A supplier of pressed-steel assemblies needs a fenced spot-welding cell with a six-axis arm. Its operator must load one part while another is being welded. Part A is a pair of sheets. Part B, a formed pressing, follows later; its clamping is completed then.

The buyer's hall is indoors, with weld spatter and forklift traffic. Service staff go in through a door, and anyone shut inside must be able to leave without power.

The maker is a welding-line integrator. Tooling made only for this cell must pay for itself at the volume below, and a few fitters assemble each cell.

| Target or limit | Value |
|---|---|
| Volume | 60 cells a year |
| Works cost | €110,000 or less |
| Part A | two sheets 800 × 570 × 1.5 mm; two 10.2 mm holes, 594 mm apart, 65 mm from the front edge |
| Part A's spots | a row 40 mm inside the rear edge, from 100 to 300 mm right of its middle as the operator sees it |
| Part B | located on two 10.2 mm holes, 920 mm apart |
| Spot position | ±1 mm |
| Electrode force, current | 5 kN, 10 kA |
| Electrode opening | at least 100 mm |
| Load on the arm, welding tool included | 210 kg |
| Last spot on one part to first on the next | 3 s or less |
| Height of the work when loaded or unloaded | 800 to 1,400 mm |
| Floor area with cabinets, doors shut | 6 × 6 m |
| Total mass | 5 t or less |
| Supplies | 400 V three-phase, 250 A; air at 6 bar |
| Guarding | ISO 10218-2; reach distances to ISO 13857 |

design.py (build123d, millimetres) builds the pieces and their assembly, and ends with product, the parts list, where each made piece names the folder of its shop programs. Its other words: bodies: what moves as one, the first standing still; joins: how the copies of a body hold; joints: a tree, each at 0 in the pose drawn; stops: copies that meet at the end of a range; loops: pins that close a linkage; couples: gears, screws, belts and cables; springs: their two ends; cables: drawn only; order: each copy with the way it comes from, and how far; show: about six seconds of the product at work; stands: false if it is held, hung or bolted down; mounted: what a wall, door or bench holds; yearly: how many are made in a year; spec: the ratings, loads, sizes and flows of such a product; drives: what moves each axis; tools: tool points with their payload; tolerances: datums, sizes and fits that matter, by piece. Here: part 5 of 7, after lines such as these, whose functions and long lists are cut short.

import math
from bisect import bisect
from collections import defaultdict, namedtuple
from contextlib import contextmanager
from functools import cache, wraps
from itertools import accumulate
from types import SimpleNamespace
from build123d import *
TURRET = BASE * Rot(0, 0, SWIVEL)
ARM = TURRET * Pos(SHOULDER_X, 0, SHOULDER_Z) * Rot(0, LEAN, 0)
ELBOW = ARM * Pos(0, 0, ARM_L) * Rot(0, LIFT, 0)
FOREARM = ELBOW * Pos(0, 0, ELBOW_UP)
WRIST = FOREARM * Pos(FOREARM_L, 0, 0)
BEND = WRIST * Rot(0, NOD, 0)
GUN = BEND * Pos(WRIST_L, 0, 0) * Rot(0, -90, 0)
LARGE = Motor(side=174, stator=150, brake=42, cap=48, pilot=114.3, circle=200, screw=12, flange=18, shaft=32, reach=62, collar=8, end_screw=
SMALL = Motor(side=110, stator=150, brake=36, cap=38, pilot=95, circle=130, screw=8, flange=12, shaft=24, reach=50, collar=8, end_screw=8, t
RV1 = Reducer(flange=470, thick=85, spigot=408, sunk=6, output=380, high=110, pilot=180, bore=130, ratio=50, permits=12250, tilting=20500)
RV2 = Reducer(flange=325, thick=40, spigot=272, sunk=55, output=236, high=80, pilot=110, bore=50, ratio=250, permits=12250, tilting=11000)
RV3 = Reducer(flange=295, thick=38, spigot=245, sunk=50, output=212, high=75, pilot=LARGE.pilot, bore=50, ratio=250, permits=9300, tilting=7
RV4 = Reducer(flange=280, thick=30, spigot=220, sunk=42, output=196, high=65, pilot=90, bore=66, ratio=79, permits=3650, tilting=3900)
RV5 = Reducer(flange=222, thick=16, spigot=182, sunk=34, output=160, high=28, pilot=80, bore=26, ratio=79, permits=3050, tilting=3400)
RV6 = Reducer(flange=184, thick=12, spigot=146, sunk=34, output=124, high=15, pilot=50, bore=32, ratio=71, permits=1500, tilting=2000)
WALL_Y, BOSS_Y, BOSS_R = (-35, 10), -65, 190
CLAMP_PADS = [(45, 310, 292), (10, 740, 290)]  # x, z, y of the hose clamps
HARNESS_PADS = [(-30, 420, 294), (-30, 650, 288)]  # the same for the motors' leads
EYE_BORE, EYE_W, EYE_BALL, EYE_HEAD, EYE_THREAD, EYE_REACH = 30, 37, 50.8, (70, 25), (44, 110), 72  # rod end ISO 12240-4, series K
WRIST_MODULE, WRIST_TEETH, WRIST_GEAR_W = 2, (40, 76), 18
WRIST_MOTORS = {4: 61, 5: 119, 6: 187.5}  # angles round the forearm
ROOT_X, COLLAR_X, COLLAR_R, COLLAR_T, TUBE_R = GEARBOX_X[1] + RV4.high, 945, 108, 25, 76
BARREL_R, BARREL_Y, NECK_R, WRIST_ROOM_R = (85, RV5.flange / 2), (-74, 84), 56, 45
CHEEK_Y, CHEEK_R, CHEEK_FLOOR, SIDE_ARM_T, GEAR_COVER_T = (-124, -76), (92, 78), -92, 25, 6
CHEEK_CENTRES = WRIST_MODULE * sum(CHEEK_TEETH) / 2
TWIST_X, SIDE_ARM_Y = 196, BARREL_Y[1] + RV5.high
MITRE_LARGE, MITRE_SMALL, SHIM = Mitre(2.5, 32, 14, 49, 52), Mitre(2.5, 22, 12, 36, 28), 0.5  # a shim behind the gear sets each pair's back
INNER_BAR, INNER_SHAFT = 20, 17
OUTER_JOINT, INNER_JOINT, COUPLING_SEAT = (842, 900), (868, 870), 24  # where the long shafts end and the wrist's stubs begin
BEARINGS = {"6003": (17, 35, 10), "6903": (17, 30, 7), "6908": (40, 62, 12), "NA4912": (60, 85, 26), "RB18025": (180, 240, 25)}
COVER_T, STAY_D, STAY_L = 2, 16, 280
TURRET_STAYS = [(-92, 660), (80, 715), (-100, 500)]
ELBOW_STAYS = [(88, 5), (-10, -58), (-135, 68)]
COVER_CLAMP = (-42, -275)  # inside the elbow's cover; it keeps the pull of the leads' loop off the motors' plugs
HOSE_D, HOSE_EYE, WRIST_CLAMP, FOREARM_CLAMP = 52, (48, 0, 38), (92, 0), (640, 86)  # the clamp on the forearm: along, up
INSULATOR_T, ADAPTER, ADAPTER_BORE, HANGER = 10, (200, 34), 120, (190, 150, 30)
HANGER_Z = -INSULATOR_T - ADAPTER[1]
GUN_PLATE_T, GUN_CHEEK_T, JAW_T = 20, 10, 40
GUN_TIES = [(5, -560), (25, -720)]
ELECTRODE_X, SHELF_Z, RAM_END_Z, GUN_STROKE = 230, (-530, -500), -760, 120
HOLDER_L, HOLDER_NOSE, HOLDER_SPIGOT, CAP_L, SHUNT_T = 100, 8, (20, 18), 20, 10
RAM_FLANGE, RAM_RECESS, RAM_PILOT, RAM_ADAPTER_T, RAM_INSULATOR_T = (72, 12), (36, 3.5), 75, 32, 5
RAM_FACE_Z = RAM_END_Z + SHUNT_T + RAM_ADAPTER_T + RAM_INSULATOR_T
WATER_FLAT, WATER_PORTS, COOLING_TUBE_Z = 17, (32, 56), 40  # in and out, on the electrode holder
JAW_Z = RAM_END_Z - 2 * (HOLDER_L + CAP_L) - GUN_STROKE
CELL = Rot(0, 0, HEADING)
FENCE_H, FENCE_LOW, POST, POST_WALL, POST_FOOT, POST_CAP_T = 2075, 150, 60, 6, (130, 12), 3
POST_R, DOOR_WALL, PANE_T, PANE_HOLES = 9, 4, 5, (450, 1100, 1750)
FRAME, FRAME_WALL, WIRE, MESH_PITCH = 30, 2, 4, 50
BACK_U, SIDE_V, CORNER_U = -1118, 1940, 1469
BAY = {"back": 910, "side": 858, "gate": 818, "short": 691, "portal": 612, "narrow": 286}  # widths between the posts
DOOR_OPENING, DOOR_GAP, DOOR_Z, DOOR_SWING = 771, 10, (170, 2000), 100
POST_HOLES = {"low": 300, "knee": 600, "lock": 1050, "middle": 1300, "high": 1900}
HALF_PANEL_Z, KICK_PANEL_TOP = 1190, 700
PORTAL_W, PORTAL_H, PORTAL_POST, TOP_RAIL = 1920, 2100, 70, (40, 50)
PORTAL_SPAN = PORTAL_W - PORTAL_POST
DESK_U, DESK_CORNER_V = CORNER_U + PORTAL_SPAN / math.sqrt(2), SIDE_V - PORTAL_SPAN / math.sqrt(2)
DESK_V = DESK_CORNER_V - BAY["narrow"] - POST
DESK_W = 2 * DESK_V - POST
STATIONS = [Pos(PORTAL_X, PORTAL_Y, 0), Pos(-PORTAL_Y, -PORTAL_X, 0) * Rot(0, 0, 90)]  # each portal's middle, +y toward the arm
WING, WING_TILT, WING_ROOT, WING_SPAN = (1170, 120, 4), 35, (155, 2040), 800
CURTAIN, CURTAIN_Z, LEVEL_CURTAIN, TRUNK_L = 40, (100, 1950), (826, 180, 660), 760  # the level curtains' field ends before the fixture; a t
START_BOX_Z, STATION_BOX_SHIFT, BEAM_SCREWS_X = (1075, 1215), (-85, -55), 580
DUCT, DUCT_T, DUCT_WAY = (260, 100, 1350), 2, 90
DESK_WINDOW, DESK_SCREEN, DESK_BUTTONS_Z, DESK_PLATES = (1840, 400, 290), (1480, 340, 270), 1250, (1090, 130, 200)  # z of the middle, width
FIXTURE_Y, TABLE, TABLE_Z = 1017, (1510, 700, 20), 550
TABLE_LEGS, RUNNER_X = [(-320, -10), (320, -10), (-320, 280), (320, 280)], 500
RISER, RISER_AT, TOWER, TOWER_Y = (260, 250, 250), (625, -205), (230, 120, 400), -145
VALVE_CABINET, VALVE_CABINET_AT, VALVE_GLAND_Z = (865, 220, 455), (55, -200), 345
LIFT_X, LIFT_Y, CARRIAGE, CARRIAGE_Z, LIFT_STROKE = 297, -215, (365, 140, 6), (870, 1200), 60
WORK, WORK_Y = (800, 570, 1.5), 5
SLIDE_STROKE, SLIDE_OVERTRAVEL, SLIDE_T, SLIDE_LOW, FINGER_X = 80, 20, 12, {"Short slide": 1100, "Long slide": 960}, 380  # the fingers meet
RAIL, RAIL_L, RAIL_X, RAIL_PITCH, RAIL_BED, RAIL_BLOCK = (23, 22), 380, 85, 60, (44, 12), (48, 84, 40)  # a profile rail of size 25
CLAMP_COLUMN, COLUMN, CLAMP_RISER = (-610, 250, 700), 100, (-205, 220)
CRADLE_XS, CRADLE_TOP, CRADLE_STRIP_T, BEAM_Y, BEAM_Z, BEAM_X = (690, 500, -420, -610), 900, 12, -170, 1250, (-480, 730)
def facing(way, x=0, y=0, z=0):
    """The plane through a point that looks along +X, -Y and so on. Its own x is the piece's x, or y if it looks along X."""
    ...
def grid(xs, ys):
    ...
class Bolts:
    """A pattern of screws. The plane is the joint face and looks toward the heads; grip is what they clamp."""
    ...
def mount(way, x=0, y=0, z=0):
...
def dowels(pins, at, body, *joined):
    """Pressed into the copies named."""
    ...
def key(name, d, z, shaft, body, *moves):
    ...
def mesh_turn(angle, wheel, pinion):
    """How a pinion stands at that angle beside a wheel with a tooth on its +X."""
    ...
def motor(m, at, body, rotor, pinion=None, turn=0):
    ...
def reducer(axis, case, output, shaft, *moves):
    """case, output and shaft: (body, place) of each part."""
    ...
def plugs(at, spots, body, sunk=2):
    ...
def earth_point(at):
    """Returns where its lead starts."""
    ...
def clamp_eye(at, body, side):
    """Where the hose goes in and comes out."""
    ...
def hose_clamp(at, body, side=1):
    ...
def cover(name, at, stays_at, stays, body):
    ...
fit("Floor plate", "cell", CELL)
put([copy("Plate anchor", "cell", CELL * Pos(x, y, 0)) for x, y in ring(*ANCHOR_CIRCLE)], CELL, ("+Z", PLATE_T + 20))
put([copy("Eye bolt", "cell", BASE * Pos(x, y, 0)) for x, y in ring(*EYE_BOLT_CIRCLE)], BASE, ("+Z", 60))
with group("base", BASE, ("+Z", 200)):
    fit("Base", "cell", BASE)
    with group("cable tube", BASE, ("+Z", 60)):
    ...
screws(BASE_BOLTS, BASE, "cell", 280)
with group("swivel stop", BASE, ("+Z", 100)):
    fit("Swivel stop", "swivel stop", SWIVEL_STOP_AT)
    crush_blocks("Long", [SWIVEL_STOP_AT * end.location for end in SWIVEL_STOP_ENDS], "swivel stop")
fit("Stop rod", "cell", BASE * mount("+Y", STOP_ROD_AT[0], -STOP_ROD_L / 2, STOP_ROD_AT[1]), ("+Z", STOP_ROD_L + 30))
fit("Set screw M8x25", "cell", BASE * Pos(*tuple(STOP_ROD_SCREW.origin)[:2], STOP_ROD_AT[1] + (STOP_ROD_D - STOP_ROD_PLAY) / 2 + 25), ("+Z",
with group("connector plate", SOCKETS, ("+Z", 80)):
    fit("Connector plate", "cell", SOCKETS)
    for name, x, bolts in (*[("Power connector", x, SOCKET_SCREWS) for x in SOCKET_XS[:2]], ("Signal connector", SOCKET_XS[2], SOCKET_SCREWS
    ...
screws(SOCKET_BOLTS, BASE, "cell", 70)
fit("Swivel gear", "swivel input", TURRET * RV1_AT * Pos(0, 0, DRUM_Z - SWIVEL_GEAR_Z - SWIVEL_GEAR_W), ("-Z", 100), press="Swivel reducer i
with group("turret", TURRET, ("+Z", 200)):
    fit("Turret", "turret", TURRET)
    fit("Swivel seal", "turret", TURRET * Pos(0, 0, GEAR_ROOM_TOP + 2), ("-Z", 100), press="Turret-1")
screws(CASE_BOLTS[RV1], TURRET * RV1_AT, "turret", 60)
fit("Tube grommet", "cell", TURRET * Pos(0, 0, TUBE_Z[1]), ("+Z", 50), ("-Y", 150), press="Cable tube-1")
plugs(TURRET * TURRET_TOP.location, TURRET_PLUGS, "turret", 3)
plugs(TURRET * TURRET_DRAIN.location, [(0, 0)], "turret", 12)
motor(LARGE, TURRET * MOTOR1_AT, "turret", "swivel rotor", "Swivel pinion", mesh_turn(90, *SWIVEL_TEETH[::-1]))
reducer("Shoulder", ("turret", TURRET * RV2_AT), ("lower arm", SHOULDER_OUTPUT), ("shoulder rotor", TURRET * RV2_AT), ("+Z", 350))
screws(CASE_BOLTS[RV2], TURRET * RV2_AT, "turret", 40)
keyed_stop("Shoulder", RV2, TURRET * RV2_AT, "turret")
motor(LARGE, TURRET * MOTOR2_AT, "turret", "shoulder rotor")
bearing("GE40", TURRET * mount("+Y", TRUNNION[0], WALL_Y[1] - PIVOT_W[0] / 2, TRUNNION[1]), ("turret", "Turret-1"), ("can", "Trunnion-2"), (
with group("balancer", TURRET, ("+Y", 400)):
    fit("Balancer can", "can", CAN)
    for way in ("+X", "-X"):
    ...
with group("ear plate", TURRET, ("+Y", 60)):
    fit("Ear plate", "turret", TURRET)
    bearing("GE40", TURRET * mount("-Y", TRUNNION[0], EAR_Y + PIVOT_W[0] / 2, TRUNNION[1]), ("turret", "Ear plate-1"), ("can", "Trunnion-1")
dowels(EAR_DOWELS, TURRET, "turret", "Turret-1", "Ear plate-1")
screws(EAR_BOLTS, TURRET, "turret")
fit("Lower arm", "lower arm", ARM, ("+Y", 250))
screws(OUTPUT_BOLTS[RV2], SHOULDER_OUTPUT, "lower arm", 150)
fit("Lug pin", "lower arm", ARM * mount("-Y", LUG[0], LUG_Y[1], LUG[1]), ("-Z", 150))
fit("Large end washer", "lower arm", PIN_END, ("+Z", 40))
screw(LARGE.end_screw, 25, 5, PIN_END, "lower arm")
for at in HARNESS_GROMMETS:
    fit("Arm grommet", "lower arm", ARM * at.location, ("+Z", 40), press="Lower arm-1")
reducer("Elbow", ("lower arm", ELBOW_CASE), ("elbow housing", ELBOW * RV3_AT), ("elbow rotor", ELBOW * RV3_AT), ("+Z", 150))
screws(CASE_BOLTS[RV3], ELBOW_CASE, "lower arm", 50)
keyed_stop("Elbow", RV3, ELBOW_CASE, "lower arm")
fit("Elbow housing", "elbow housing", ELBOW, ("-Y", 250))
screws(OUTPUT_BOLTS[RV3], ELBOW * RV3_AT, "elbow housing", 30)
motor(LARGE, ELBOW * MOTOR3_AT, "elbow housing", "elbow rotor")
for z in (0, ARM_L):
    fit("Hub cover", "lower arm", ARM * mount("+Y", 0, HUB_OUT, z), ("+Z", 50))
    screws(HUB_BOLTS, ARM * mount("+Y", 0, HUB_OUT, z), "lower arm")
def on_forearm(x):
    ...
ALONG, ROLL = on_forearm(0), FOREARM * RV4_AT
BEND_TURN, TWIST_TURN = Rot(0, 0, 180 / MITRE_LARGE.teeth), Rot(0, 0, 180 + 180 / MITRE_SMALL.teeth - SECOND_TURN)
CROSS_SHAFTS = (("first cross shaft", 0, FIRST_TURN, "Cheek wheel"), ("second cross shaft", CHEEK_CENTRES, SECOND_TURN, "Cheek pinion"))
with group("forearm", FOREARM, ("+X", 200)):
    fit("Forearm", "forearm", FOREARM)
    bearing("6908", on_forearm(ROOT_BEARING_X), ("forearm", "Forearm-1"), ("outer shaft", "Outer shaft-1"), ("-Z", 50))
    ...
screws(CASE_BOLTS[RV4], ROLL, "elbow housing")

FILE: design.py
with group("wrist", FOREARM, ("+X", 120)):
    fit("Wrist housing", "forearm", WRIST)
    with group("wrist shafts", FOREARM, ("-X", 360)):
        fit("Outer stub", "outer shaft", ALONG)
        fit("Inner stub", "inner shaft", ALONG, ("+Z", 400))
        for x, way in ((OUTER_JOINT[1], "-Z"), (OUTER_STUB_END - BEARINGS["6903"][2], "+Z")):
            bearing("6903", on_forearm(x), ("outer shaft", "Outer stub-1"), ("inner shaft", "Inner stub-1"), (way, 50))
        fit("Shaft carrier", "forearm", on_forearm(COLLAR_X), ("-Z", 360))
        for x, way in ((CARRIER_X[0], "-Z"), (CARRIER_X[1] - BEARINGS["6908"][2], "+Z")):
            bearing("6908", on_forearm(x), ("forearm", "Shaft carrier-1"), ("outer shaft", "Outer stub-1"), (way, 80))
        fit("Small shim", "inner shaft", on_forearm(OUTER_STUB_END), ("+Z", 30))
        for side in ("Outer", "Inner"):
            for stub_key in SHAFT_KEYS[f"{side} stub"]:
                key(*stub_key, ALONG, f"{side.lower()} shaft")
        fit("Bend mitre pinion", "outer shaft", WRIST * mount("-X"), ("-Z", 60), press="Outer stub-1")
        fit("Twist mitre gear", "inner shaft", WRIST * mount("-X"), ("-Z", 40), press="Inner stub-1")
    bearing("NA4912", WRIST * mount("+Y", 0, BARREL_Y[0], 0), ("forearm", "Wrist housing-1"), ("bend body", "Cartridge-1"), ("-Z", 70))
    plugs(WRIST * mount("-Y", 0, BARREL_Y[0], 0), WRIST_BLANKS, "forearm")
    for at in WRIST_PLUGS:
        plugs(WRIST * at.location, [(0, 0)], "forearm", 3)
    with group("bend reducer", WRIST, ("+Y", 100)):
        reducer("Bend", ("forearm", WRIST * RV5_AT), ("bend body", BEND * RV5_AT), ("bend input", WRIST * RV5_AT * BEND_TURN))
        fit("Large shim", "bend input", WRIST * mount("+Y", 0, MITRE_LARGE.back, 0), ("-Z", 30))
        key("Tube key", BEND_STUB[0], sum(BEND_STUB[1:]) / 2, WRIST * RV5_AT * BEND_TURN, "bend input")
        fit("Bend mitre gear", "bend input", WRIST * mount("+Y") * BEND_TURN, ("-Z", 50), press="Bend reducer input-1")
    screws(CASE_BOLTS[RV5], WRIST * RV5_AT, "forearm", 20)
    with group("bend body", BEND, ("-Y", 250)):
        fit("Bend body", "bend body", BEND)
        for k, (body, x, turn, gear) in enumerate(CROSS_SHAFTS, 1):
            place = BEND * mount("-Y", x)
            shaft = place * Rot(0, 0, turn)
            with group("cartridge", place, ("+Z", 120)):
                fit("Cartridge", "bend body", place)
                fit("Cross shaft", body, shaft, ("+Z", 100))
                for z, way in ((CARTRIDGE_Z[0], "-Z"), (CARTRIDGE_Z[1] - BEARINGS["6003"][2], "+Z")):
                    bearing("6003", place * Pos(0, 0, z), ("bend body", f"Cartridge-{k}"), (body, f"Cross shaft-{k}"), (way, 50))
                fit("Small shim", body, place * Pos(0, 0, MITRE_SMALL.back), ("-Z", 30))
                for z in CROSS_KEYS:
                    key("Shaft key", INNER_SHAFT, z, shaft, body)
                fit("Twist mitre gear", body, shaft, ("-Z", 40), press=f"Cross shaft-{k}")
            screws(CARTRIDGE_BOLTS, place, "bend body", 30)
            fit(gear, body, shaft, ("+Z", 50), press=f"Cross shaft-{k}")
        with group("twist reducer", BEND, ("+X", 90)):
            reducer("Twist", ("bend body", BEND * RV6_AT), ("gun", BEND * RV6_AT), ("twist input", BEND * RV6_AT * TWIST_TURN))
            fit("Small shim", "twist input", BEND * mount("+X", CHEEK_CENTRES + MITRE_SMALL.back), ("-Z", 30))
            key("Shaft key", TWIST_STUB[0], sum(TWIST_STUB[1:]) / 2, BEND * RV6_AT * TWIST_TURN, "twist input", ("+Z", 4), ("-Y", 30))
            fit("Twist mitre gear", "twist input", BEND * mount("+X", CHEEK_CENTRES) * TWIST_TURN, ("-Z", 40), press="Twist reducer input-1")
        screws(CASE_BOLTS[RV6], BEND * RV6_AT, "bend body", 20)
        fit("Gear cover", "bend body", BEND, ("-Y", 40))
        screws(CHEEK_BOLTS, BEND, "bend body")
        plugs(BEND * CAP_BOLTS.at.location, CHEEK_PLUGS, "bend body", -3)
        for at in HEAD_PLUGS:
            plugs(BEND * at.location, [(0, 0)], "bend body", 10)
        fit("Wrist cap", "bend body", BEND * CAP_BOLTS.at.location, ("+Z", 40))
        screws(CAP_BOLTS, BEND, "bend body", 10)
        fit("Tool flange", "gun", BEND * RV6_AT, ("+Z", 40))
        screws(OUTPUT_BOLTS[RV6], BEND * RV6_AT, "gun", 20)
    fit("Side arm", "bend body", BEND, ("+Y", 40))
    dowels(SIDE_DOWELS, BEND, "bend body", "Bend body-1", "Side arm-1")
    screws(OUTPUT_BOLTS[RV5], BEND * RV5_AT, "bend body", 15)
    screws(SIDE_BOLTS, BEND, "bend body", 15)
for x, y in COLLAR_BOLTS.spots:
    at = FOREARM * COLLAR_BOLTS.at.location * Pos(x, y, COLLAR_T) * Rot(0, 0, math.degrees(math.atan2(y, x)))
    fit("Screw M10x40", "forearm", at, ("+Z", 50), ("+X", 100))
fit("Motor plate", "elbow housing", FOREARM, ("-X", 200))
dowels(PLATE_DOWELS, FOREARM, "elbow housing", "Elbow housing-1", "Motor plate-1")
screws(PLATE_BOLTS, FOREARM, "elbow housing", 15)
plugs(FOREARM * mount("-X", MOTOR_FACE_X), GEARBOX_PLUGS, "elbow housing")
for axis, name in ((4, "Roll"), (5, "Bend"), (6, "Twist")):
    motor(SMALL, FOREARM * WRIST_MOTOR_AT[axis], "elbow housing", f"{name.lower()} rotor", f"{name} pinion", mesh_turn(WRIST_MOTORS[axis], *WRIST_TEETH[::-1]))

# Covers and hose clamps
TURRET_EYE, DRUM_EYE = [hose_clamp(TURRET * at, "turret", side) for at, side in zip(TURRET_CLAMP_AT, (-1, 1))]
cover("Turret", TURRET, TURRET * mount("-Y", 0, WALL_Y[0], 0), TURRET_STAYS, "turret")
cover("Elbow", FOREARM, FOREARM * mount("-X", MOTOR_FACE_X), [(y, -z) for y, z in ELBOW_STAYS], "elbow housing")

fit("Hose box", "elbow housing", ELBOW * HOSE_BOX_AT, ("+Z", 60))
screws(HOSE_BOX_BOLTS, ELBOW * HOSE_BOX_AT, "elbow housing", 110)
ARM_EYES = [stop for x, z, y in CLAMP_PADS for stop in hose_clamp(ARM * mount("+Y", x, y, z), "lower arm", -1)]
HARNESS_EYES = [stop for x, z, y in HARNESS_PADS for stop in hose_clamp(ARM * mount("+Y", x, y, z) * Rot(0, 0, 180), "lower arm")]
FOREARM_EYE = hose_clamp(FOREARM * Pos(FOREARM_CLAMP[0], 0, FOREARM_CLAMP[1]) * Rot(0, 0, -15), "forearm")
WRIST_EYE = hose_clamp(BEND * mount("+Y", WRIST_CLAMP[0], SIDE_ARM_Y + SIDE_ARM_T, 0) * Rot(0, 0, -90), "bend body")
COVER_CLAMP_AT = FOREARM * mount("+X", MOTOR_FACE_X - STAY_L, *COVER_CLAMP) * Rot(0, 0, 180)
fit("Hose clamp", "elbow housing", COVER_CLAMP_AT, ("+Z", 10), ("+Y", 200))
screws(COVER_CLAMP_BOLT, COVER_CLAMP_AT, "elbow housing")
fit("Clamp nut", "elbow housing", COVER_CLAMP_AT * Pos(0, 0, CLAMP_BOLT.grip), ("+Z", 20), ("+Y", 200))
COVER_EYE = clamp_eye(COVER_CLAMP_AT, "elbow housing", -1)

# Gun
HOLDERS = (("ram", GUN * mount("-Z", ELECTRODE_X, 0, RAM_END_Z)), ("gun", GUN * Pos(ELECTRODE_X, 0, JAW_Z) * Rot(0, 0, 180)))
RAM = GUN * Pos(ELECTRODE_X, 0, 0)


def electrode(body, at):
    """A holder with its cooling tube, its cap and its two hose barbs."""
    holder = fit("Electrode holder", body, at)
    fit("Cooling tube", body, at * Pos(0, 0, COOLING_TUBE_Z), ("+Z", 80), solder=holder)
    fit("Electrode cap", body, at * Pos(0, 0, HOLDER_L), ("+Z", 15), press=holder)
    for name, up in (("Barb seal", 0), ("Hose barb", 1)):
        put([copy(name, body, at * mount("+X", WATER_FLAT + up, 0, z)) for z in WATER_PORTS], at, ("+X", 30))


dowels(FLANGE_DOWEL, BEND * RV6_AT, "gun", "Tool flange-1")
with group("adapter", GUN, ("-Z", 40)):
    fit("Gun adapter", "gun", GUN)
    dowels(ADAPTER_PIN, GUN, "gun", "Gun adapter-1")
    fit("Gun insulator", "gun", GUN, ("+Z", 40))
    fit("Gun hanger", "gun", GUN, ("-Z", 40))
    dowels(ADAPTER_DOWELS, GUN, "gun", "Gun adapter-1", "Gun hanger-1")
for name, up in (("Bolt sleeve", 0), ("Sleeve washer", SLEEVE_COLLAR)):
    put([copy(name, "gun", GUN * mount("-Z", z=HANGER_Z - HANGER[2]) * Pos(x, y, up)) for x, y in TOOL_BOLTS.spots], GUN, ("-Z", 80))
screws(TOOL_BOLTS, GUN, "gun")
with group("gun", GUN, ("-Z", 80)):
    fit("Gun plate", "gun", GUN)
    fit("Gun cheek", "gun", GUN, ("+Y", 50))
    put([copy("Jaw insulator", "gun", GUN * mount("-Y", x, 0, z)) for x, z in GUN_TIES], GUN, ("+Y", 60))
    with group("transformer", GUN, ("+Y", 200)):
        put([copy("Transformer", "gun", GUN), copy("Transformer plug", "gun", GUN)])
        fit("Gun jaw", "gun", GUN, ("-Z", 100))
        screws(TERMINAL_BOLTS, GUN, "gun", 30)
    put([copy("Jaw insulator", "gun", GUN * mount("+Y", x, 0, z)) for x, z in GUN_TIES], GUN, ("+Y", 60))
    for name in ("Gun shelf", "Water manifold"):
        fit(name, "gun", GUN, ("+Y", 150))
    fit("Gun cheek", "gun", GUN * Pos(0, 2 * GUN_Y - GUN_CHEEK_T, 0), ("+Y", 50))
    fit("Gun plate", "gun", GUN * Pos(0, 2 * GUN_Y + GUN_PLATE_T, 0), ("+Y", 50))
    for k, pins in enumerate(SHELF_DOWELS, 1):
        dowels(pins, GUN, "gun", "Gun shelf-1", f"Gun cheek-{k}")
    for bolts in (*TRANSFORMER_BOLTS, *SHELF_BOLTS, *MANIFOLD_BOLTS):
        screws(bolts, GUN, "gun")
    for way, side in SIDES:
        put([copy("Tie washer", "gun", GUN * mount(way, x, side * (GUN_Y + GUN_PLATE_T), z)) for x, z in GUN_TIES], GUN, (way, 50))
    screws(TIE_BOLTS, GUN, "gun")
    for name, up in (("Thin tie nut", 0), ("Tie nut", THIN_NUT_T)):
        put([copy(name, "gun", GUN * mount("+Y", x, TIE_BOLTS.grip / 2 + up, z)) for x, z in GUN_TIES], GUN, ("+Y", 50))
    put([copy("Gun cylinder", "gun", GUN), copy("Gun ram", "ram", RAM)], GUN, ("+Z", 320))
    screws(CYLINDER_BOLTS, GUN, "gun")
    with group("moving electrode", RAM, ("-Z", 70), ("+Y", 150)):
        electrode(*HOLDERS[0])
        fit("Shunt lug", "ram", RAM * Pos(0, 0, RAM_END_Z), ("+Z", 40))
        fit("Ram adapter", "ram", RAM, ("+Z", 40))
        screws(HOLDER_BOLT, RAM, "ram", 20)
        fit("Ram insulator", "ram", RAM, ("+Z", 40))
    for x, y in RAM_BOLTS.spots:
        for name, up in (("Ram sleeve", 0), ("Small washer", 2), (f"Screw M{RAM_BOLTS.size}x{RAM_BOLTS.length}", 3.6)):
            fit(name, "ram", RAM * Pos(x, y, RAM_FACE_Z + RAM_FLANGE[1] + up), ("+Z", 40), ("+X" if x > 0 else "-X", 24), ("-Z", 200))
    with group("fixed electrode", GUN, ("+Z", 25), ("+Y", 150)):
        electrode(*HOLDERS[1])
    screws(JAW_BOLT, GUN, "gun")
for k, (bolts, pins) in enumerate(zip(HANGER_BOLTS, HANGER_DOWELS), 1):
    dowels(pins, GUN, "gun", "Gun hanger-1", f"Gun plate-{k}")
    screws(bolts, GUN, "gun")


# Fixtures
def fixture_table(at, name):
    top = fit(name, "cell", at)
    for x, y in TABLE_LEGS:
        leg = fit("Table leg", "cell", at * Pos(x, y, POST_FOOT[1]), ("-Z", 50), weld=top)
        fit("Post foot", "cell", at * Pos(x, y, 0), ("-Z", 50), weld=leg)
    for x in (-RUNNER_X, RUNNER_X):
        fit("Table runner", "cell", at * mount("+Y", x, 10 - TABLE[1] / 2, TABLE_UNDER - 35), ("+Y", 50), weld=top)
    return top


def riser(at, x, y, top):
    return fit("Riser", "cell", at * Pos(x + RISER[2] / 2, y, TABLE_Z + RISER[0] / 2) * Rot(0, -90, 0), ("+X", 50), weld=top)


def rest_post(name, at, z, top):
    """Stands under the work where a clamp presses it, with the sensor on its -Y side."""
    fit("Post cap", "cell", at * Pos(0, 0, z - POST_CAP_T), ("+Z", 50), weld=fit(name, "cell", at * Pos(0, 0, TABLE_Z), ("+Z", 50), weld=top))
    SENSORS.append(at * mount("-Y", 0, -POST / 2, z - SENSOR_UNDER))


def buttons(name, at):
    for kind, place in BUTTONS[name]:
        fit(kind, "cell", at * place, ("+Z", 60))


def fixture_fittings(at, top, clamp_at, clamp):
    """Grommets, the earth screw, the button box, the valve cabinet with its exhaust valve and scanner, a power clamp and the sensor for the work."""
    for x, y in TUBE_WAYS[top.split("-")[0]]:
        fit("Table grommet", "cell", at * Pos(x, y, TABLE_Z), ("+Z", 40), press=top)
    EARTH_POINTS.append(earth_point(at * TABLE_EARTH))
    box = at * PENDANT_BOLTS.at.location * Pos(0, 25, 0)
    with group("button box", box, ("+Z", 100)):
        put([copy("Button box", "cell", box)] + [copy(name, "cell", box * mount("-Y", x, 55, 40) * Rot(180, 0, 0)) for name, x in (("Green button", -115), ("Red button", 0))])
        buttons("Button box", box)
    screws(PENDANT_BOLTS, at, "cell", 70)
    fit("Valve cabinet", "cell", at * Pos(*VALVE_CABINET_AT), ("-Y", 300))
    for name, place in GUARD_UNITS.items():
        fit(name, "cell", at * place, ("+Z", 60))
        screws(GUARD_BOLTS, at * place, "cell")
    put([copy("Power clamp", "cell", clamp_at), copy("Power clamp arm", clamp, clamp_at)], clamp_at, ("+Z", 60))
    screws(CLAMP_BASE_BOLTS, clamp_at, "cell", 10)
    fit("Part sensor", "cell", SENSORS[-1], ("+Z", 20))
    screws(SENSOR_BOLTS, SENSORS[-1], "cell", 30)


FRONT, RIGHT = [station * Pos(0, FIXTURE_Y, 0) for station in STATIONS]
FRONT_CLAMP = FRONT * Pos(*CLAMP_COLUMN[:2], TABLE_Z + CLAMP_COLUMN[2] + 12)
RIGHT_CLAMP = RIGHT * Pos(*CLAMP_RISER, TABLE_Z + RISER[0] + 12)
EARTH_POINTS, SENSORS = [], []
TOWER_FACES = [FRONT * mount("-Y", x, TOWER_Y - TOWER[1] / 2, TOWER_MIDDLE) for x in (-RISER_AT[0], RISER_AT[0])]
FRONT_SHUT, FRONT_REACH = clamp_shut(FRONT_CLAMP, CARRIAGE_Z[1] + 2 * WORK[2])
RIGHT_SHUT, RIGHT_REACH = clamp_shut(RIGHT_CLAMP, CRADLE_TOP + CRADLE_STRIP_T + 2 * WORK[2])
with group("front fixture", FRONT, ("+Z", 100)):
    top = fixture_table(FRONT, "Lift table")
    for x, face in zip((-RISER_AT[0], RISER_AT[0]), TOWER_FACES):
        tower = fit("Slide tower", "cell", FRONT * Pos(x, TOWER_Y, TOWER_Z), ("+Z", 50), weld=riser(FRONT, x, RISER_AT[1], top))
        fit("Tower top", "cell", FRONT * Pos(x, TOWER_Y, TOWER_Z + TOWER[2]), ("+Z", 50), weld=tower)
        for dx in (-RAIL_X, RAIL_X):
            fit("Slide rail", "cell", face * Pos(dx, 0, 0), ("+Z", 50), weld=tower)
    column = fit("Clamp column", "cell", FRONT * Pos(*CLAMP_COLUMN[:2], TABLE_Z), ("+Z", 50), weld=top)
    fit("Clamp seat", "cell", FRONT_CLAMP * Pos(0, 0, -12), ("+Z", 50), weld=column)
    rest_post("Rest post", FRONT * Pos(CLAMP_COLUMN[0] + FRONT_REACH, CLAMP_COLUMN[1], 0), CARRIAGE_Z[1], top)
    below = top
    for name, z in (("Centre post", 0), ("Centre plate", 310), ("Centre block", 330)):
        below = fit(name, "cell", FRONT * Pos(0, LIFT_Y + 15, TABLE_Z + z), ("+Z", 50), weld=below)
for x in (-LIFT_X, LIFT_X):
    at = FRONT * Pos(x, LIFT_Y, TABLE_Z)
    put([copy("Lift cylinder", "cell", at), copy("Lift rods", "lift", at)], at, ("+Z", 700))
    screws(LIFT_BOLTS, at, "cell", 10)
    fit("Carriage", "lift", at, ("+Z", 330))
    screws(YOKE_BOLTS, at, "lift", 330)
    fit("Locating pin", "lift", at * Pos(0, 0, CARRIAGE_Z[1] - TABLE_Z), ("+Z", 40))
for k in range(2):
    fit("Work sheet", "lift", FRONT * Pos(0, WORK_Y, CARRIAGE_Z[1] + k * WORK[2]), ("+Z", 40), rests=["Carriage-1", "Carriage-2"] if k == 0 else "Work sheet-1")
for face, name, body in zip(TOWER_FACES, SLIDE_LOW, ("left slide", "right slide")):
    for x in (-RAIL_X, RAIL_X):
        put([copy("Guide rail", "cell", face * Pos(x, 0, 0))], face, ("+Z", 50))
        screws(RAIL_BOLTS, face * Pos(x, 0, 0), "cell", 15)
        fit("Guide block", body, face * Pos(x, BLOCK_Y, 0), ("+Y", RAIL_BLOCK[1] + 20))
    put([copy("Pin unit", "cell", face), copy("Pin unit rod", body, face)], face, ("+Z", 60))
    screws(PIN_UNIT_BOLTS, face, "cell", 40)
    fit(name, body, face, ("+Z", 40))
    for x in (-RAIL_X, RAIL_X):
        screws(BLOCK_BOLTS, face * Pos(x, BLOCK_Y, 0), body)
    fit("Yoke plate", body, face * Pos(0, 0, SLIDE_Z + SLIDE_T), ("+Z", 40))
    screws(PIN_YOKE_BOLTS, face, body)
fixture_fittings(FRONT, top, FRONT_CLAMP, "front clamp")
with group("right fixture", RIGHT, ("+Z", 100)):
    top = fixture_table(RIGHT, "Plain table")
    for x in CRADLE_XS:
        cradle = fit("Cradle", "cell", RIGHT * Pos(x, 0, 0), ("+Z", 50), weld=top)
        fit("Cradle strip", "cell", RIGHT * Pos(x, 255, CRADLE_TOP), ("+Z", 50), weld=cradle)
    stands = [fit("Beam stand", "cell", RIGHT * Pos(x, 0, 0), ("+Z", 50), weld=top) for x in (BEAM_X[0] + 130, BEAM_X[1] - 130)]
    beam = fit("Fixture beam", "cell", RIGHT * mount("+X", BEAM_X[0], BEAM_Y, BEAM_Z + COLUMN / 2), ("+Y", 50), weld=stands)
    fit("Horn", "cell", RIGHT * Pos(BEAM_X[1], 0, 0), ("+X", 50), weld=beam)
    fit("Fork", "cell", RIGHT * Pos(330, 100, 0), ("+Z", 50), weld=top)
    seat_riser = riser(RIGHT, *CLAMP_RISER, top)
    fit("Clamp seat", "cell", RIGHT_CLAMP * Pos(0, 0, -12), ("+Z", 50), weld=seat_riser)
    rest_post("Short rest post", RIGHT * Pos(CLAMP_RISER[0] + RIGHT_REACH, CLAMP_RISER[1], 0) * Rot(0, 0, -90), CRADLE_TOP + CRADLE_STRIP_T, top)
put([copy("Locating pin", "cell", RIGHT * Pos(x, 255 + CRADLE_PIN[1], CRADLE_TOP + CRADLE_STRIP_T)) for x in CRADLE_XS[1:3]], RIGHT, ("+Z", 40))
fixture_fittings(RIGHT, top, RIGHT_CLAMP, "right clamp")


# Fence
def post(name, at, *moves, **joins):
    """With its foot and cap. A corner post has its first row of holes on +X, and its foot square to the portals."""
    corner = name == "Corner post"
    label = fit(name, "cell", at * Pos(0, 0, POST_FOOT[1]), *moves, **joins)
    fit("Post foot", "cell", Pos(at.position) if corner else at, ("-Z", 50), weld=label)
    fit("Corner cap" if corner else "Post cap", "cell", at * Pos(0, 0, FENCE_H - POST_CAP_T), ("+Z", 50), weld=label)
    return label


def bay(a, b):
    """The frame in the middle between two posts, its x from the first to the second."""
    return Plane((a.position + b.position) / 2, x_dir=b.position - a.position, z_dir=(0, 0, 1)).location


def frame(at, w, low, high, stile, rail, body="cell", wire=None, side="-Y"):
    right, left = [fit(stile, body, at * Rot(0, 0, turn) * Pos((w - FRAME) / 2, 0, low + FRAME / 2), *[("+X", 50)] * bool(turn)) for turn in (0, 180)]
    rails = [fit(rail, body, at * Pos(way * (w - FRAME) / 2, 0, z) * Rot(0, -90 * way, 0), ("+X", 50), weld=[left, right]) for way, z in ((-1, low + FRAME / 2), (1, high - FRAME / 2))]
    if wire:
        fit(wire, body, at * Pos(0, 0, (low + high) / 2) * mount(side) * Pos(0, 0, FRAME / 2), ("+Z", 50), weld=[left, right, *rails])
    return left, right


def side_screws(at, w, levels, grip):
    for way, side in (("-X", 1), ("+X", -1)):
        screws(Bolts(facing(way, side * w / 2), [(0, -side * POST_HOLES[h]) for h in PANEL_LEVELS[levels]], 6, 10, grip), at, "cell", FRAME, ("+X", 100))


def panel(at, kind, meshed=True, levels="full"):
    w = BAY.get(kind, DESK_W)
    low, high, stile = {"full": (FENCE_LOW, FENCE_H, "Stile"), "half": (HALF_PANEL_Z, FENCE_H, "Half stile"), "kick": (FENCE_LOW, KICK_PANEL_TOP, "Kick stile")}[levels]
    with group(f"{levels} panel", at, ("-Y", 100)):
        frame(at, w, low, high, stile if meshed else "Pane stile", f"{kind.title()} rail", wire=f"{kind.title()} mesh" if meshed else None)
    side_screws(at, w, levels, FRAME_WALL)
    if not meshed:
        inner = at * mount("-Y", 0, FRAME / 2, (low + high) / 2)
        fit(f"{kind.title()} pane", "cell", inner * Pos(0, 0, -PANE_T), ("-Z", 60))
        screws(PANE_BOLTS, inner, "cell")
        for name, z in (("Pane washer", PANE_T), ("Pane nut", PANE_T + 1.6)):
            put([copy(name, "cell", inner * mount("-Z", x, y, -z)) for x, y in PANE_BOLTS.spots], inner, ("-Z", 30))


def on_floor(u, v, turn=0):
    return CELL * Pos(u, v, 0) * Rot(0, 0, turn)


def spaced(start, *widths):
    return list(accumulate([w + POST for w in widths], initial=start))


BACK_POSTS = [on_floor(BACK_U, v) for v in spaced(-SIDE_V, *[BAY["back"]] * 4)]
RIGHT_POSTS = [on_floor(u, SIDE_V) for u in spaced(BACK_U, BAY["short"], BAY["side"])[1:]]
GATE_POSTS = [on_floor(u, -SIDE_V) for u in spaced(BACK_U, BAY["gate"], DOOR_OPENING)[1:]]
DESK_POSTS = [on_floor(DESK_U, v, 90) for v in (-DESK_V, DESK_V)]
CORNERS = [on_floor(CORNER_U, -SIDE_V, 180), on_floor(DESK_U, -DESK_CORNER_V, -45), on_floor(DESK_U, DESK_CORNER_V, -90), on_floor(CORNER_U, SIDE_V, 45)]
PORTAL_POSTS = [station * Rot(0, 0, turn) * Pos(PORTAL_SPAN / 2, 0, 0) for station in STATIONS for turn in (180, 0)]
GATE, DESK, LINTEL_Z = bay(*GATE_POSTS), bay(*DESK_POSTS), FENCE_H - POST_CAP_T - POST / 2
HINGE = GATE * Pos(DOOR_OPENING / 2 - 1, -HINGE_OUT, 0)
for name, places in (("Post", BACK_POSTS + RIGHT_POSTS), ("Corner post", CORNERS)):
    for at in places:
        with group(name.lower(), at, ("+Z", 100)):
            post(name, at)
with group("gate frame", GATE, ("+Z", 100)):
    lintel = fit("Door lintel", "cell", GATE * Pos(-DOOR_OPENING / 2, 0, LINTEL_Z) * Rot(0, 90, 0))
    post("Lock post", GATE_POSTS[0], ("-X", 50), weld=lintel)
    hinge_post = post("Post", GATE_POSTS[1], ("+X", 50), weld=lintel)
    for z in HINGE_ZS:
        fit("Hinge pin half", "cell", HINGE * Pos(0, 0, z), ("-Y", 60), weld=hinge_post)
with group("desk frame", DESK, ("+Z", 100)):
    lintel = fit("Desk lintel", "cell", DESK * Pos(DESK_W / 2, 0, LINTEL_Z) * Rot(0, -90, 0))
    for at, way in zip(DESK_POSTS, ("-X", "+X")):
        post("Post", at, (way, 50), weld=lintel)

for station, posts in zip(STATIONS, (PORTAL_POSTS[:2], PORTAL_POSTS[2:])):
    feet = [station * Pos(side * PORTAL_SPAN / 2, 0, 0) for side in (-1, 1)]
    with group("portal", station, ("+Z", 100)):
        beam = fit("Portal beam", "cell", station * Pos(PORTAL_SPAN / 2, 0, PORTAL_H - PORTAL_POST / 2) * Rot(0, -90, 0))
        for at, foot in zip(posts, feet):
            fit("Portal foot", "cell", foot, ("-Z", 50), weld=fit("Portal post", "cell", at * Pos(0, 0, POST_FOOT[1]), ("-Z", 80), weld=beam))
    put([copy("Portal anchor", "cell", foot * Pos(x, y, 0)) for foot in feet for x, y in PORTAL_ANCHOR_SPOTS], station, ("+Z", 40))
    screws(Bolts(facing("-Y", 0, -PORTAL_POST / 2, PORTAL_H - PORTAL_POST / 2), grid((-BEAM_SCREWS_X, BEAM_SCREWS_X), (0,)), 10, 12, 0, "Button screw"), station, "cell")
    fit("Top rail", "cell", station * Pos(PORTAL_W / 2, 0, PORTAL_H + TOP_RAIL[0] / 2) * Rot(0, -90, 0), ("+X", 50))
    for x in (-WING_SPAN / 2, WING_SPAN / 2):
        fit("Wing bracket", "cell", station * Pos(x, 0, 0), ("+Z", 150))
        screw(6, 55, TOP_RAIL[0] + WING_BOLTS.grip, station * Pos(x, 0, PORTAL_H), "cell")
    for side, at in zip((-1, 1), posts):
        fit("Wing", "cell", station * wing_seat(side), ("-Z", 50))
        screws(Bolts(Plane.XY, [(x, y) for x in (-WING_SPAN / 2, WING_SPAN / 2) for _, y in WING_BOLTS.spots], WING_BOLTS.size, WING_BOLTS.length, WING_BOLTS.grip), station * wing_seat(side), "cell")
        inside = at * mount("-X", -PORTAL_POST / 2)
        fit("Light curtain", "cell", inside * Pos(0, -sum(CURTAIN_Z) / 2, 0) * Rot(0, 0, 180), ("+Z", 100))
        screws(Bolts(Plane.XY, [(0, -POST_HOLES[h]) for h in PANEL_LEVELS["full"]], *FITTING_SCREW), inside, "cell", 30)
        stand = station * Pos(side * LEVEL_CURTAIN[0], STAND_Y, 0) * Rot(0, 0, 90 - 90 * side)
        fit("Curtain stand", "cell", stand, ("-X", 100))
        fit("Level curtain", "cell", station * Pos(side * LEVEL_CURTAIN[0], LEVEL_Y, LEVEL_CURTAIN[1]), ("+Z", 50))
        fit("Curtain trunk", "cell", station * mount("+Y", side * LEVEL_CURTAIN[0], TRUNK_Y, LEVEL_CURTAIN[1] + CURTAIN / 2), ("-Y", 50))
        for bolts in (LEVEL_BOLTS, TRUNK_BOLTS):
            screws(bolts, station * Pos(side * LEVEL_CURTAIN[0], STAND_Y, 0), "cell", 40)

for a, b in zip(BACK_POSTS[1:], BACK_POSTS):
    panel(bay(a, b), "back")
SHORT_BAY = bay(BACK_POSTS[-1], RIGHT_POSTS[0])
with group("infill", SHORT_BAY, ("+Y", 200)):
    fit("Infill panel", "cell", SHORT_BAY)
    fit("Fence box", "cell", SHORT_BAY * mount("-Y", 0, -POST / 2, FENCE_BOX_Z), ("+Z", 50))
    screws(FENCE_BOX_BOLTS, SHORT_BAY, "cell", 50)
side_screws(SHORT_BAY, BAY["short"], "kick", DESK_T)
panel(bay(RIGHT_POSTS[0], BACK_POSTS[-1]), "short", levels="half")
panel(bay(RIGHT_POSTS[1], RIGHT_POSTS[0]), "side")
panel(bay(CORNERS[3], RIGHT_POSTS[1]), "side", meshed=False)
panel(bay(BACK_POSTS[0], GATE_POSTS[0]), "gate")
panel(bay(GATE_POSTS[1], CORNERS[0]), "gate")
panel(bay(CORNERS[1], DESK_POSTS[0]), "narrow")
panel(bay(DESK_POSTS[1], CORNERS[2]), "narrow")
for corner, at, turn in zip(CORNERS, PORTAL_POSTS, (0, 180, 0, 180)):
    panel(bay(corner, at) * Pos((POST - PORTAL_POST) / 4, 0, 0) * Rot(0, 0, turn), "portal")
for name, at in (("Start box", PORTAL_POSTS[0] * Rot(0, 0, 180) * mount("-Y", 0, -PORTAL_POST / 2, sum(START_BOX_Z) / 2)), ("Station box", STATIONS[1] * Pos(-PORTAL_SPAN / 2, 0, 0) * Rot(0, 0, -90) * mount("-Y", 0, -PORTAL_POST / 2, sum(START_BOX_Z) / 2))):
    box = at * Pos(*STATION_BOX_SHIFT) if name == "Station box" else at
    fit(name, "cell", box, ("+Z", 80))
    buttons(name, box)
    screws(Bolts(Plane.XY, [(0, z - sum(START_BOX_Z) / 2) for z in START_BOX_Z], *FITTING_SCREW), at, "cell", 60)

# Door
for name, level, bolts in (*ON_THE_LOCK_POST, ("Stop box", "middle", DOOR_BOX_BOLTS)):
    at = GATE_POSTS[0] * Rot(0, 0, 180 * (name == "Stop box")) * mount("-Y", 0, -POST / 2, POST_HOLES[level])
    fit(name, "cell", at, ("+Z", 100))
    screws(bolts, at, "cell", 80)
    if name in BUTTONS:
        buttons(name, at)
fit("Escape button", "cell", PLACES["Door lock"][0] * mount("-Z", 0, ESCAPE_BUTTON_Y), ("+Z", POST + 30))
with group("door", GATE, ("+Z", 50), ("-Y", 100)):
    leaf = GATE * Pos(0, (FRAME - POST) / 2, 0)
    stiles = frame(leaf, DOOR_W, *DOOR_Z, "Door stile", "Door rail", "door", "Door mesh", "+Y")
    fit("Door bar", "door", leaf * Pos(FRAME - DOOR_W / 2, 0, POST_HOLES["lock"]) * Rot(0, 90, 0), ("-Y", 50), weld=stiles)
    for z in HINGE_ZS:
        fit("Hinge socket half", "door", HINGE * Pos(0, 0, z), ("-Y", 40), weld=stiles[1])
STEPS[-1][-1]["turn"] = {"at": spot(HINGE), "axis": heading(HINGE), "angle": 90}  # shut, the lintel keeps it from lifting off
HANDLE = GATE * mount("-Y", (FRAME - DOOR_W) / 2, -POST / 2, POST_HOLES["lock"])
put([copy("Door handle", "door", HANDLE), copy("Door bolt", "door bolt", HANDLE)], HANDLE, ("+X", BOLT_CATCH + 5), ("+Z", 60))

screws(HANDLE_BOLTS, HANDLE, "door", 20)
fit("Escape grip", "door bolt", HANDLE * mount("-Z", ESCAPE_GRIP_X, 0, BOLT_Z), ("+Z", 70))


# Operator desk
def on_desk(x, z):
    return DESK * mount("-Y", x, -POST / 2, z)


panel(DESK, "kick", levels="kick")
with group("desk", DESK, ("-Y", 150)):
    fit("Desk panel", "cell", DESK)
    fit("Window frame", "cell", on_desk(0, DESK_WINDOW[0]), ("+Z", 50), weld="Desk panel-1")
    fit("Window mesh", "cell", on_desk(0, DESK_WINDOW[0]) * Pos(0, 0, -DESK_T - WIRE), ("-Z", 80), weld="Desk panel-1")
    fit("Screen", "cell", on_desk(0, DESK_SCREEN[0]), ("+Z", 80))
    screws(SCREEN_BOLTS, on_desk(0, DESK_SCREEN[0]), "cell", 50)
    for x in (-100, 100):
        fit("Desk plate", "cell", on_desk(x, DESK_PLATES[0]), ("+Z", 30), glue="Desk panel-1")
    for x in DESK_BUTTON_XS:
        fit("Stop button" if x == DESK_BUTTON_XS[-1] else "Push button", "cell", on_desk(x, DESK_BUTTONS_Z), ("+Z", 80))
        fit("Button nut", "cell", on_desk(x, DESK_BUTTONS_Z) * mount("-Z", z=-DESK_T), ("+Z", 70))
side_screws(DESK, DESK_W, "half", DESK_T)
TOWER_AT = DESK * Pos(-TOWER_V, 0, FENCE_H - POST_CAP_T)
put([copy(name, "cell", TOWER_AT * Pos(0, 0, z)) for name, z in (("Tower base", 0), ("Green lamp", 60), ("Amber lamp", 110), ("Red lamp", 160), ("Tower cap", 210))], TOWER_AT, ("+Z", 50))

# Cabinets, services and ducts
SERVICES = BACK_POSTS[1] * mount("+X", POST / 2, 0, SERVICES_Z)
put([copy("Air and water unit", "cell", SERVICES), copy("Beacon", "cell", SERVICES * mount("+Y", -60, SERVICES_H / 2, 110))], SERVICES, ("+Z", 300))
screws(SERVICES_BOLTS, SERVICES, "cell", 220)
MAIN_CABINET, WELD_CABINET = on_floor(-1565, -1275, -90), on_floor(-686, -2310)
CONTROLLER, CHILLER = on_floor(-1525, 1048, -90), on_floor(-245, 1350, 90)
fit("Main cabinet", "cell", MAIN_CABINET, ("-Y", 100))
put([copy("Weld cabinet", "cell", WELD_CABINET)] + [copy("Cabinet handle", "cell", WELD_CABINET * mount("-Y", x, -280, z)) for x, z in ((-245, 1130), (100, 1130), (175, 470))], WELD_CABINET, ("-Y", 100))
fit("Controller", "cell", CONTROLLER, ("-Y", 100))
put([copy("Chiller", "cell", CHILLER), copy("Chiller valve", "cell", CHILLER * Pos(40, 20, 1050)), copy("Chiller valve", "cell", CHILLER * mount("-Y", 0, -175, 110))], CHILLER, ("+Z", 100))
DUCTS = [on_floor(-893, v, 90) for v in (-1290, -1290 + DUCT[2] + 2)] + [on_floor(-620, -1140)]
put([copy("Duct", "cell", at) for at in DUCTS], CELL, ("+Z", 150))
fit("Duct grommet", "cell", DUCTS[0] * Pos(DUCT[2] / 2, 0, DUCT[1] + DUCT_T), ("+Z", 40), press="Duct-1")
EARTH_POINTS += [earth_point(at) for at in (CELL * PLATE_EARTH, BACK_POSTS[2] * mount("-X", -POST / 2, 0, POST_HOLES["low"]) * Rot(0, 0, 90))]
ON_THE_FLOOR = ("Floor plate", "Plate anchor", "Post foot", "Portal foot", "Portal anchor", "Curtain stand", "Duct", "Main cabinet", "Weld cabinet", "Controller", "Chiller", "Valve cabinet")  # held by the floor


# ---------------------------------------------------------------- parts list, joints, cables and the work cycle

YELLOW, RED, BLACK, GREY, LIGHT, WHITE = "#d9a520 paint", "#a3120f paint", "#1c1c1e paint", "#77736f paint", "#bdbab5 paint", "#ececec paint"
MILD, SHEET = "mild steel S235", "steel DC01"
MADE = [
    ("cast iron", LIGHT, "Base"),
    ("ductile iron", YELLOW, "Turret, Lower arm, Elbow housing, Forearm, Wrist housing, Bend body"),
    ("alloy steel 42CrMo4", "steel", "Swivel gear, Swivel pinion, Roll pinion, Bend pinion, Twist pinion, Roll wheel, Bend wheel, Twist wheel, Cheek wheel, Cheek pinion, Cross shaft, Lug pin, Stop rod"),
    ("steel C45", "steel", "Outer shaft, Inner shaft, Outer stub, Inner stub, Outer coupling, Inner coupling, Cartridge, Tool flange, Large end washer, Small end washer, Balancer rod, Balancer piston"),
    (SHEET, "steel", "Collar spacer, Ring spacer, Neck spacer"),
    ("aluminium 1050-H14", "aluminium", "Long crush block, Short crush block"),
    ("aluminium 6061-T6", "aluminium", "Shaft carrier, Yoke plate"),
    (MILD, "zinc steel", "Cable tube, Tube flange"),
    ("aluminium 6061-T6", YELLOW, "Motor plate, Wrist cap, Cover stay"),
    ("aluminium 6061-T6", "#bdbab5 anodised aluminium", "Top rail, Gun hanger, Gun shelf, Ram adapter"),
    ("aluminium 7075-T6", "#a8a5a0 anodised aluminium", "Gun plate"),
    ("aluminium 7075-T6", BLACK, "Gun cheek, Gun adapter"),
    ("copper", "copper", "Electrode holder, Cooling tube"),  # the holders' grade is hard chromium copper
    ("aluminium 6061-T6", BLACK, "Gun jaw"),
    ("phenolic laminate", "black plastic", "Gun insulator, Jaw insulator, Ram insulator"),
    ("spring steel", "blackened steel", "Outer spring, Inner spring"),
    ("FR4", "green", "Battery board"),
    (MILD, YELLOW, "Floor plate, Swivel stop, Shoulder stop, Elbow stop, Roll collar, Roll ring, Side arm, Gear cover, Hub cover, Ear plate, Balancer can, Balancer head, Balancer lid, Trunnion, Post, Lock post, Corner post, Post foot, Post cap, Corner cap, Door lintel, Desk lintel, "
                   "Portal post, Portal beam, Portal foot, Wing, Curtain stand, Centre post, Centre plate, Cradle strip"),
    (SHEET, YELLOW, "Turret cover, Turret hood, Elbow cover, Elbow hood, Desk panel, Infill panel"),
    (MILD, BLACK, "Stile, Pane stile, Half stile, Kick stile, Door stile, Back rail, Side rail, Gate rail, Short rail, Portal rail, Narrow rail, Kick rail, Door rail, Door bar, Window frame, Connector plate, Table runner, Centre block, Fork"),
    (MILD, RED, "Riser, Carriage, Cradle, Beam stand"),
    (MILD, LIGHT, "Wing bracket, Slide rail, Slide tower, Tower top, Clamp column, Clamp seat, Rest post, Short rest post, Fixture beam"),
    (MILD, GREY, "Lift table, Plain table, Table leg, Horn, Short slide, Long slide, Curtain trunk"),
    (SHEET, GREY, "Duct"),
    (SHEET, WHITE, "Desk plate"),
]

# Both rings of each ball bearing are pressed, which takes up all of the normal clearance: they are bought with C3
BEARING_NAMES = {"6003": "ball bearing 6003 C3", "6903": "ball bearing 6903 C3", "6908": "ball bearing 6908-2RS C3", "NA4912": "needle roller bearing NA4912, sealed, 60 x 85 x 26, 110 kN static", "RB18025": "crossed roller bearing 180 x 240 x 25, split outer ring, sealed, 143 kN static"}

# What each is sold as, and its parts: name, finish, grams
BOUGHT = {
    f"AC servomotor 400 V 5.5 kW {LARGE.torque} N m 4000 rpm, with shaft seal, 24 V 35 N m brake and absolute encoder": [("Large motor", "#9a9fab paint", 14000), ("Large motor rotor", "steel", 8000), ("Large motor brake", BLACK, 4200), ("Large motor encoder", "black plastic", 800)],
    f"AC servomotor 400 V 2.5 kW {SMALL.torque} N m 4000 rpm, with shaft seal, 24 V 12 N m brake and absolute encoder": [("Small motor", YELLOW, 5800), ("Small motor rotor", "steel", 3200), ("Small motor brake", YELLOW, 1600), ("Small motor encoder", "black plastic", 400)],
    "O-ring 119 x 2 NBR": [("Large motor seal", "black rubber", 1.5)],
    "O-ring 100 x 2 NBR": [("Small motor seal", "black rubber", 1.2)],
    "grommet for a 90 mm tube, NBR": [("Tube grommet", "black rubber", 25)],
    "split cable grommet for a 40 mm hole, for a bundle of eight leads, NBR": [("Arm grommet", "black rubber", 10)],
    "shaft seal 90 x 110 x 12 NBR": [("Swivel seal", "black rubber", 60)],
    "cable grommet for a 40 mm hole, NBR": [("Table grommet", "black rubber", 10)],
    "cable grommet for a 90 mm hole, NBR": [("Duct grommet", "black rubber", 12)],
    **{f"cycloidal reducer {r.ratio}:1, {r.permits} N m permitted, {r.tilting} N m tilting, grease-filled, with main bearings and seals": [(f"{axis} reducer case", YELLOW, grams[0]), (f"{axis} reducer output", GREY, grams[1]), (f"{axis} reducer input", "steel", grams[2])]
       for axis, r, grams in (("Swivel", RV1, (41000, 62000, 7000)), ("Shoulder", RV2, (19000, 37000, 950)), ("Elbow", RV3, (15000, 26500, 2400)),
                              ("Roll", RV4, (9000, 12000, 1800)), ("Bend", RV5, (4500, 9100, 300)), ("Twist", RV6, (3100, 4200, 300)))},
    "mitre gear module 2.5, 32 teeth, hardened, bore 38": [("Bend mitre pinion", "steel", 390)],
    "mitre gear module 2.5, 32 teeth, hardened, bore 20": [("Bend mitre gear", "steel", 400)],
    "mitre gear module 2.5, 22 teeth, hardened, bore 17": [("Twist mitre gear", "steel", 130)],
    "shim ring 17 x 24 x 0.5, steel, DIN 988": [("Small shim", "steel", 0.9)],
    "shim ring 20 x 28 x 0.5, steel, DIN 988": [("Large shim", "steel", 1.2)],
    **{BEARING_NAMES[kind]: [(f"Bearing {kind} outer ring", "steel", 0.003 * (big ** 2 - d ** 2) * w), (f"Bearing {kind} inner ring", "steel", 0.0012 * (big ** 2 - d ** 2) * w)] for kind, (d, big, w) in BEARINGS.items()},
    "parallel key DIN 6885 A 5 x 5 x 12": [("Shaft key", "steel", 2)],
    "parallel key DIN 6885 A 6 x 6 x 14": [("Tube key", "steel", 4)],
    "parallel key DIN 6885 A 5 x 5 x 22": [("Sliding shaft key", "steel", 4)],
    "parallel key DIN 6885 A 6 x 6 x 22": [("Sliding tube key", "steel", 6)],
    "spherical plain bearing GE 40 UK-2RS, 40 x 62 x 28, sealed, maintenance-free, PTFE fabric, 277 kN dynamic": [("Bearing GE40 outer ring", "steel", 160), ("Bearing GE40 inner ring", "steel", 150)],
    "wrapped composite bush 40 x 44 x 40, steel lined with bronze and PTFE": [("Rod bush", "bronze", 80)],
    "piston guide strip 15 x 1.5, PTFE with bronze, 708 cut from the roll": [("Guide strip", "#6b5636 plastic", 50)],
    "rod end, series K, bore 30, with M30 x 2 shank, sealed, maintenance-free, PTFE fabric, 114 kN dynamic": [("Rod end", "zinc steel", 820), ("Rod end ball", "steel", 280)],
    "thin hexagon nut M30 x 2, steel, ISO 8675": [("Lock nut", "zinc steel", 110)],
    "ISO4035 M16": [("Jack nut", "zinc steel", 18)],
    "ISO4032 M8": [("Clamp nut", "zinc steel", 5)],
    "ISO4032 M12": [("Tie nut", "zinc steel", 14)],
    "ISO4035 M12": [("Thin tie nut", "zinc steel", 8)],
    "hardened washer 13 x 35 x 5, steel, DIN 6340": [("Tie washer", "zinc steel", 32)],
    "large washer 6.4 x 18 x 1.6, steel, ISO 7093": [("Pane washer", "zinc steel", 2.8)],
    "ISO4032 M6": [("Pane nut", "zinc steel", 2.4)],
    "ISO7089 M6": [("Small washer", "zinc steel", 1)],
    "insulating sleeve with collar for M6, glass-epoxy": [("Ram sleeve", "#b9a55a plastic", 1)],
    "ISO7089 M10": [("Sleeve washer", "zinc steel", 3.6)],
    "insulating sleeve with collar for M10, glass-epoxy": [("Bolt sleeve", "#b9a55a plastic", 8)],
    "hose barb fitting M10x1, hose 6 mm, straight, brass": [("Hose barb", "brass", 13.8)],
    "sealing ring DIN 7603 A 10 x 14, copper": [("Barb seal", "copper", 0.6)],
    "pressed end of a flexible copper shunt, 600 mm2": [("Shunt lug", "copper", 750)],
    "crimp ring terminal M6, 4-6 mm2, bare": [("Earth lug", "tin", 2)],
    "bonded floor anchor M20, with washer and nut": [("Plate anchor", "blackened steel", 280)],
    "wedge floor anchor M12, with washer and nut": [("Portal anchor", "blackened steel", 48)],
    "eye bolt DIN 580 M20": [("Eye bolt", "blackened steel", 420)],
    "heavy-duty connector, size 10 B, keyed, two levers, three modules, 9 poles and earth, 690 V 40 A": [("Power connector", "black plastic", 380)],
    "heavy-duty connector, size 10 B, keyed, two levers, 42 poles, 250 V 10 A": [("Signal connector", "black plastic", 380)],
    "battery box with lid, cable gland and 4 D cells, 6 V": [("Battery box", "black plastic", 700)],
    "hexagon standoff M3 x 8, male and female": [("Board standoff", "brass", 1.5)],
    "hose holder for a 52 mm dress hose": [("Hose clamp", "black plastic", 110)],
    "retraction box for a 52 mm dress hose": [("Hose box", "black plastic", 1900)],
    "medium-frequency weld transformer 500 V 1000 Hz 100 kVA with rectifier, thermostat and four water outlets": [("Transformer", GREY, 32000), ("Transformer plug", "black plastic", 2200)],
    "electric cylinder 5 kN, 150 stroke, with a flanged rod that doesn't turn, 400 V 1.5 kW servomotor, brake and encoder": [("Gun cylinder", "#a8a5a0 paint", 15000), ("Gun ram", "steel", 3000)],
    "electrode cap ISO 5821, 16 x 20, CuCrZr": [("Electrode cap", "copper", 24)],
    "water manifold, four ports G1/2": [("Water manifold", "#b9c2d6 paint", 2600)],
    **{f"welded wire mesh 50 x 50 x 4, cut for the {kind.lower()} frame": [(f"{kind} mesh", BLACK, grams)]
       for kind, grams in (("Back", 6700), ("Side", 6300), ("Gate", 6000), ("Door", 5200), ("Portal", 4400), ("Narrow", 2000), ("Short", 2300), ("Kick", 1000), ("Window", 450))},
    "clear polycarbonate pane 5 mm, cut and drilled for the side frame": [("Side pane", "clear", 9800)],
    "weld-on hinge 100 x 16, lift-off, with stop, pin half": [("Hinge pin half", YELLOW, 300)],
    "weld-on hinge 100 x 16, lift-off, socket half": [("Hinge socket half", BLACK, 110)],
    "guard lock 24 V, 3000 N, locked by spring and freed by its solenoid, two channels, with door stop and a thread for its escape release": [("Door lock", "#1b2a8a plastic", 750)],
    "mechanical escape release for the guard lock, with a sleeve for a 60 mm post": [("Escape button", "#c0281e plastic", 110)],
    "sliding door bolt with grip and detent, coded for the guard lock": [("Door handle", "#c0281e paint", 520), ("Door bolt", "#c0281e paint", 460)],
    "inside grip for the sliding door bolt, with M8 stud": [("Escape grip", "#c0281e plastic", 110)],
    "entry request box 24 V, for one 22 mm button": [("Door box", "white plastic", 400)],
    "box for one 22 mm emergency stop button, 24 V": [("Stop box", "white plastic", 400)],
    "start button box 24 V, for two 22 mm buttons": [("Start box", "#d8c9a8 plastic", 400)],
    "station terminal 24 V with a palm button, for one more 22 mm button": [("Station box", "#bdbab5 plastic", 1800)],
    "safety light curtain 24 V, type 4, 1850 long": [("Light curtain", "aluminium", 3200)],
    "safety light curtain 24 V, type 4, 660 long": [("Level curtain", GREY, 1200)],
    "touch panel 15 inch, 24 V": [("Screen", "#2a2a2c plastic", 3000)],
    "push button 22 mm, 24 V": [("Push button", "#4f9d8f plastic", 45)],
    "push button 22 mm, dark red, 24 V": [("Start button", "#6a1410 plastic", 45)],
    "emergency stop button 22 mm, two channels, 24 V": [("Stop button", "#c0281e plastic", 70)],
    "ring nut M22 x 1.5": [("Button nut", "black plastic", 4)],
    "signal tower 24 V": [("Tower base", "black plastic", 150), ("Green lamp", "#3fe02c plastic", 70), ("Amber lamp", "#8a6a18 plastic", 70), ("Red lamp", "#7a1220 plastic", 70), ("Tower cap", "black plastic", 20)],
    "button box 24 V with two buttons, for one more of 22 mm": [("Button box", "#dcdcda plastic", 1100), ("Green button", "#3f9a2c plastic", 30), ("Red button", "#6a1410 plastic", 30)],
    "air and water unit with flow switch and 24 V beacon": [("Air and water unit", WHITE, 9000), ("Beacon", "#b018a0 plastic", 150)],
    "terminal cabinet 560 x 600 x 130": [("Fence box", GREY, 14000)],
    "cell control cabinet with mains inlet 400 V 250 A, main switch, fuses, earth bar, filter fan, 24 V power supply, logic and safety controller": [("Main cabinet", WHITE, 420000)],
    "weld timer cabinet 400 V 100 kVA": [("Weld cabinet", WHITE, 160000), ("Cabinet handle", "black plastic", 90)],
    "robot controller 400 V 12 kVA, seven axes": [("Controller", LIGHT, 220000)],
    "water chiller 400 V 2 kW": [("Chiller", WHITE, 70000), ("Chiller valve", "#2b6f7c plastic", 300)],
    "valve cabinet 24 V, 6 bar, with terminals and earth bar": [("Valve cabinet", WHITE, 24000)],
    "safety exhaust valve G1/2, 24 V, two channels, self-monitored, PL e, with soft start, branch port and silencer": [("Exhaust valve", "aluminium", 2000)],
    "safety laser scanner 24 V, type 3, two channels, field of 3 m": [("Floor scanner", "#d9a520 plastic", 1200)],
    "guided air cylinder, bore 80, stroke 60, with spring-closed rod lock and two 24 V position switches": [("Lift cylinder", "aluminium", 7500), ("Lift rods", "chrome", 6500)],
    "air clamp cylinder, bore 63, with toggle, arm, spring-closed holding brake and 24 V switches for open and shut": [("Power clamp", "#dcdcda paint", 3600), ("Power clamp arm", LIGHT, 2200)],
    f"air cylinder, bore 40, stroke {SLIDE_STROKE + SLIDE_OVERTRAVEL}, with spring-closed rod lock, yoke and two 24 V position switches": [("Pin unit", "aluminium", 1500), ("Pin unit rod", "steel", 900)],
    "profile rail guide, size 25, 380 long, with one block": [("Guide rail", "#c9a23a paint", 1200), ("Guide block", "steel", 520)],
    "inductive sensor 24 V, 40 x 40 x 54, range 20, proof against weld fields": [("Part sensor", "black plastic", 150)],
    "locating pin 10 x 18 with M6 stud, hardened": [("Locating pin", "steel", 14)],
}
STUDS = {"Locating pin": (6, 0, -CARRIAGE[2]), "Hose barb": (10, 0, -8, 1), "Eye bolt": (20, 0, -30), "Board standoff": (3, 0, -4), "Rod end": (EYE_BORE, -EYE_THREAD[0], -EYE_THREAD[1], 2),
         "Lock nut": (EYE_BORE, 0, 15, 2), "Escape grip": (8, 0, -12), "Escape button": (ESCAPE_D, 0, -12),
         "Tower base": (6, 0, -9), **dict.fromkeys(("Push button", "Start button", "Stop button"), (22, 0, -45, 1.5)), "Button nut": (22, 0, 6, 1.5)}  # size, from, to, and a fine pitch
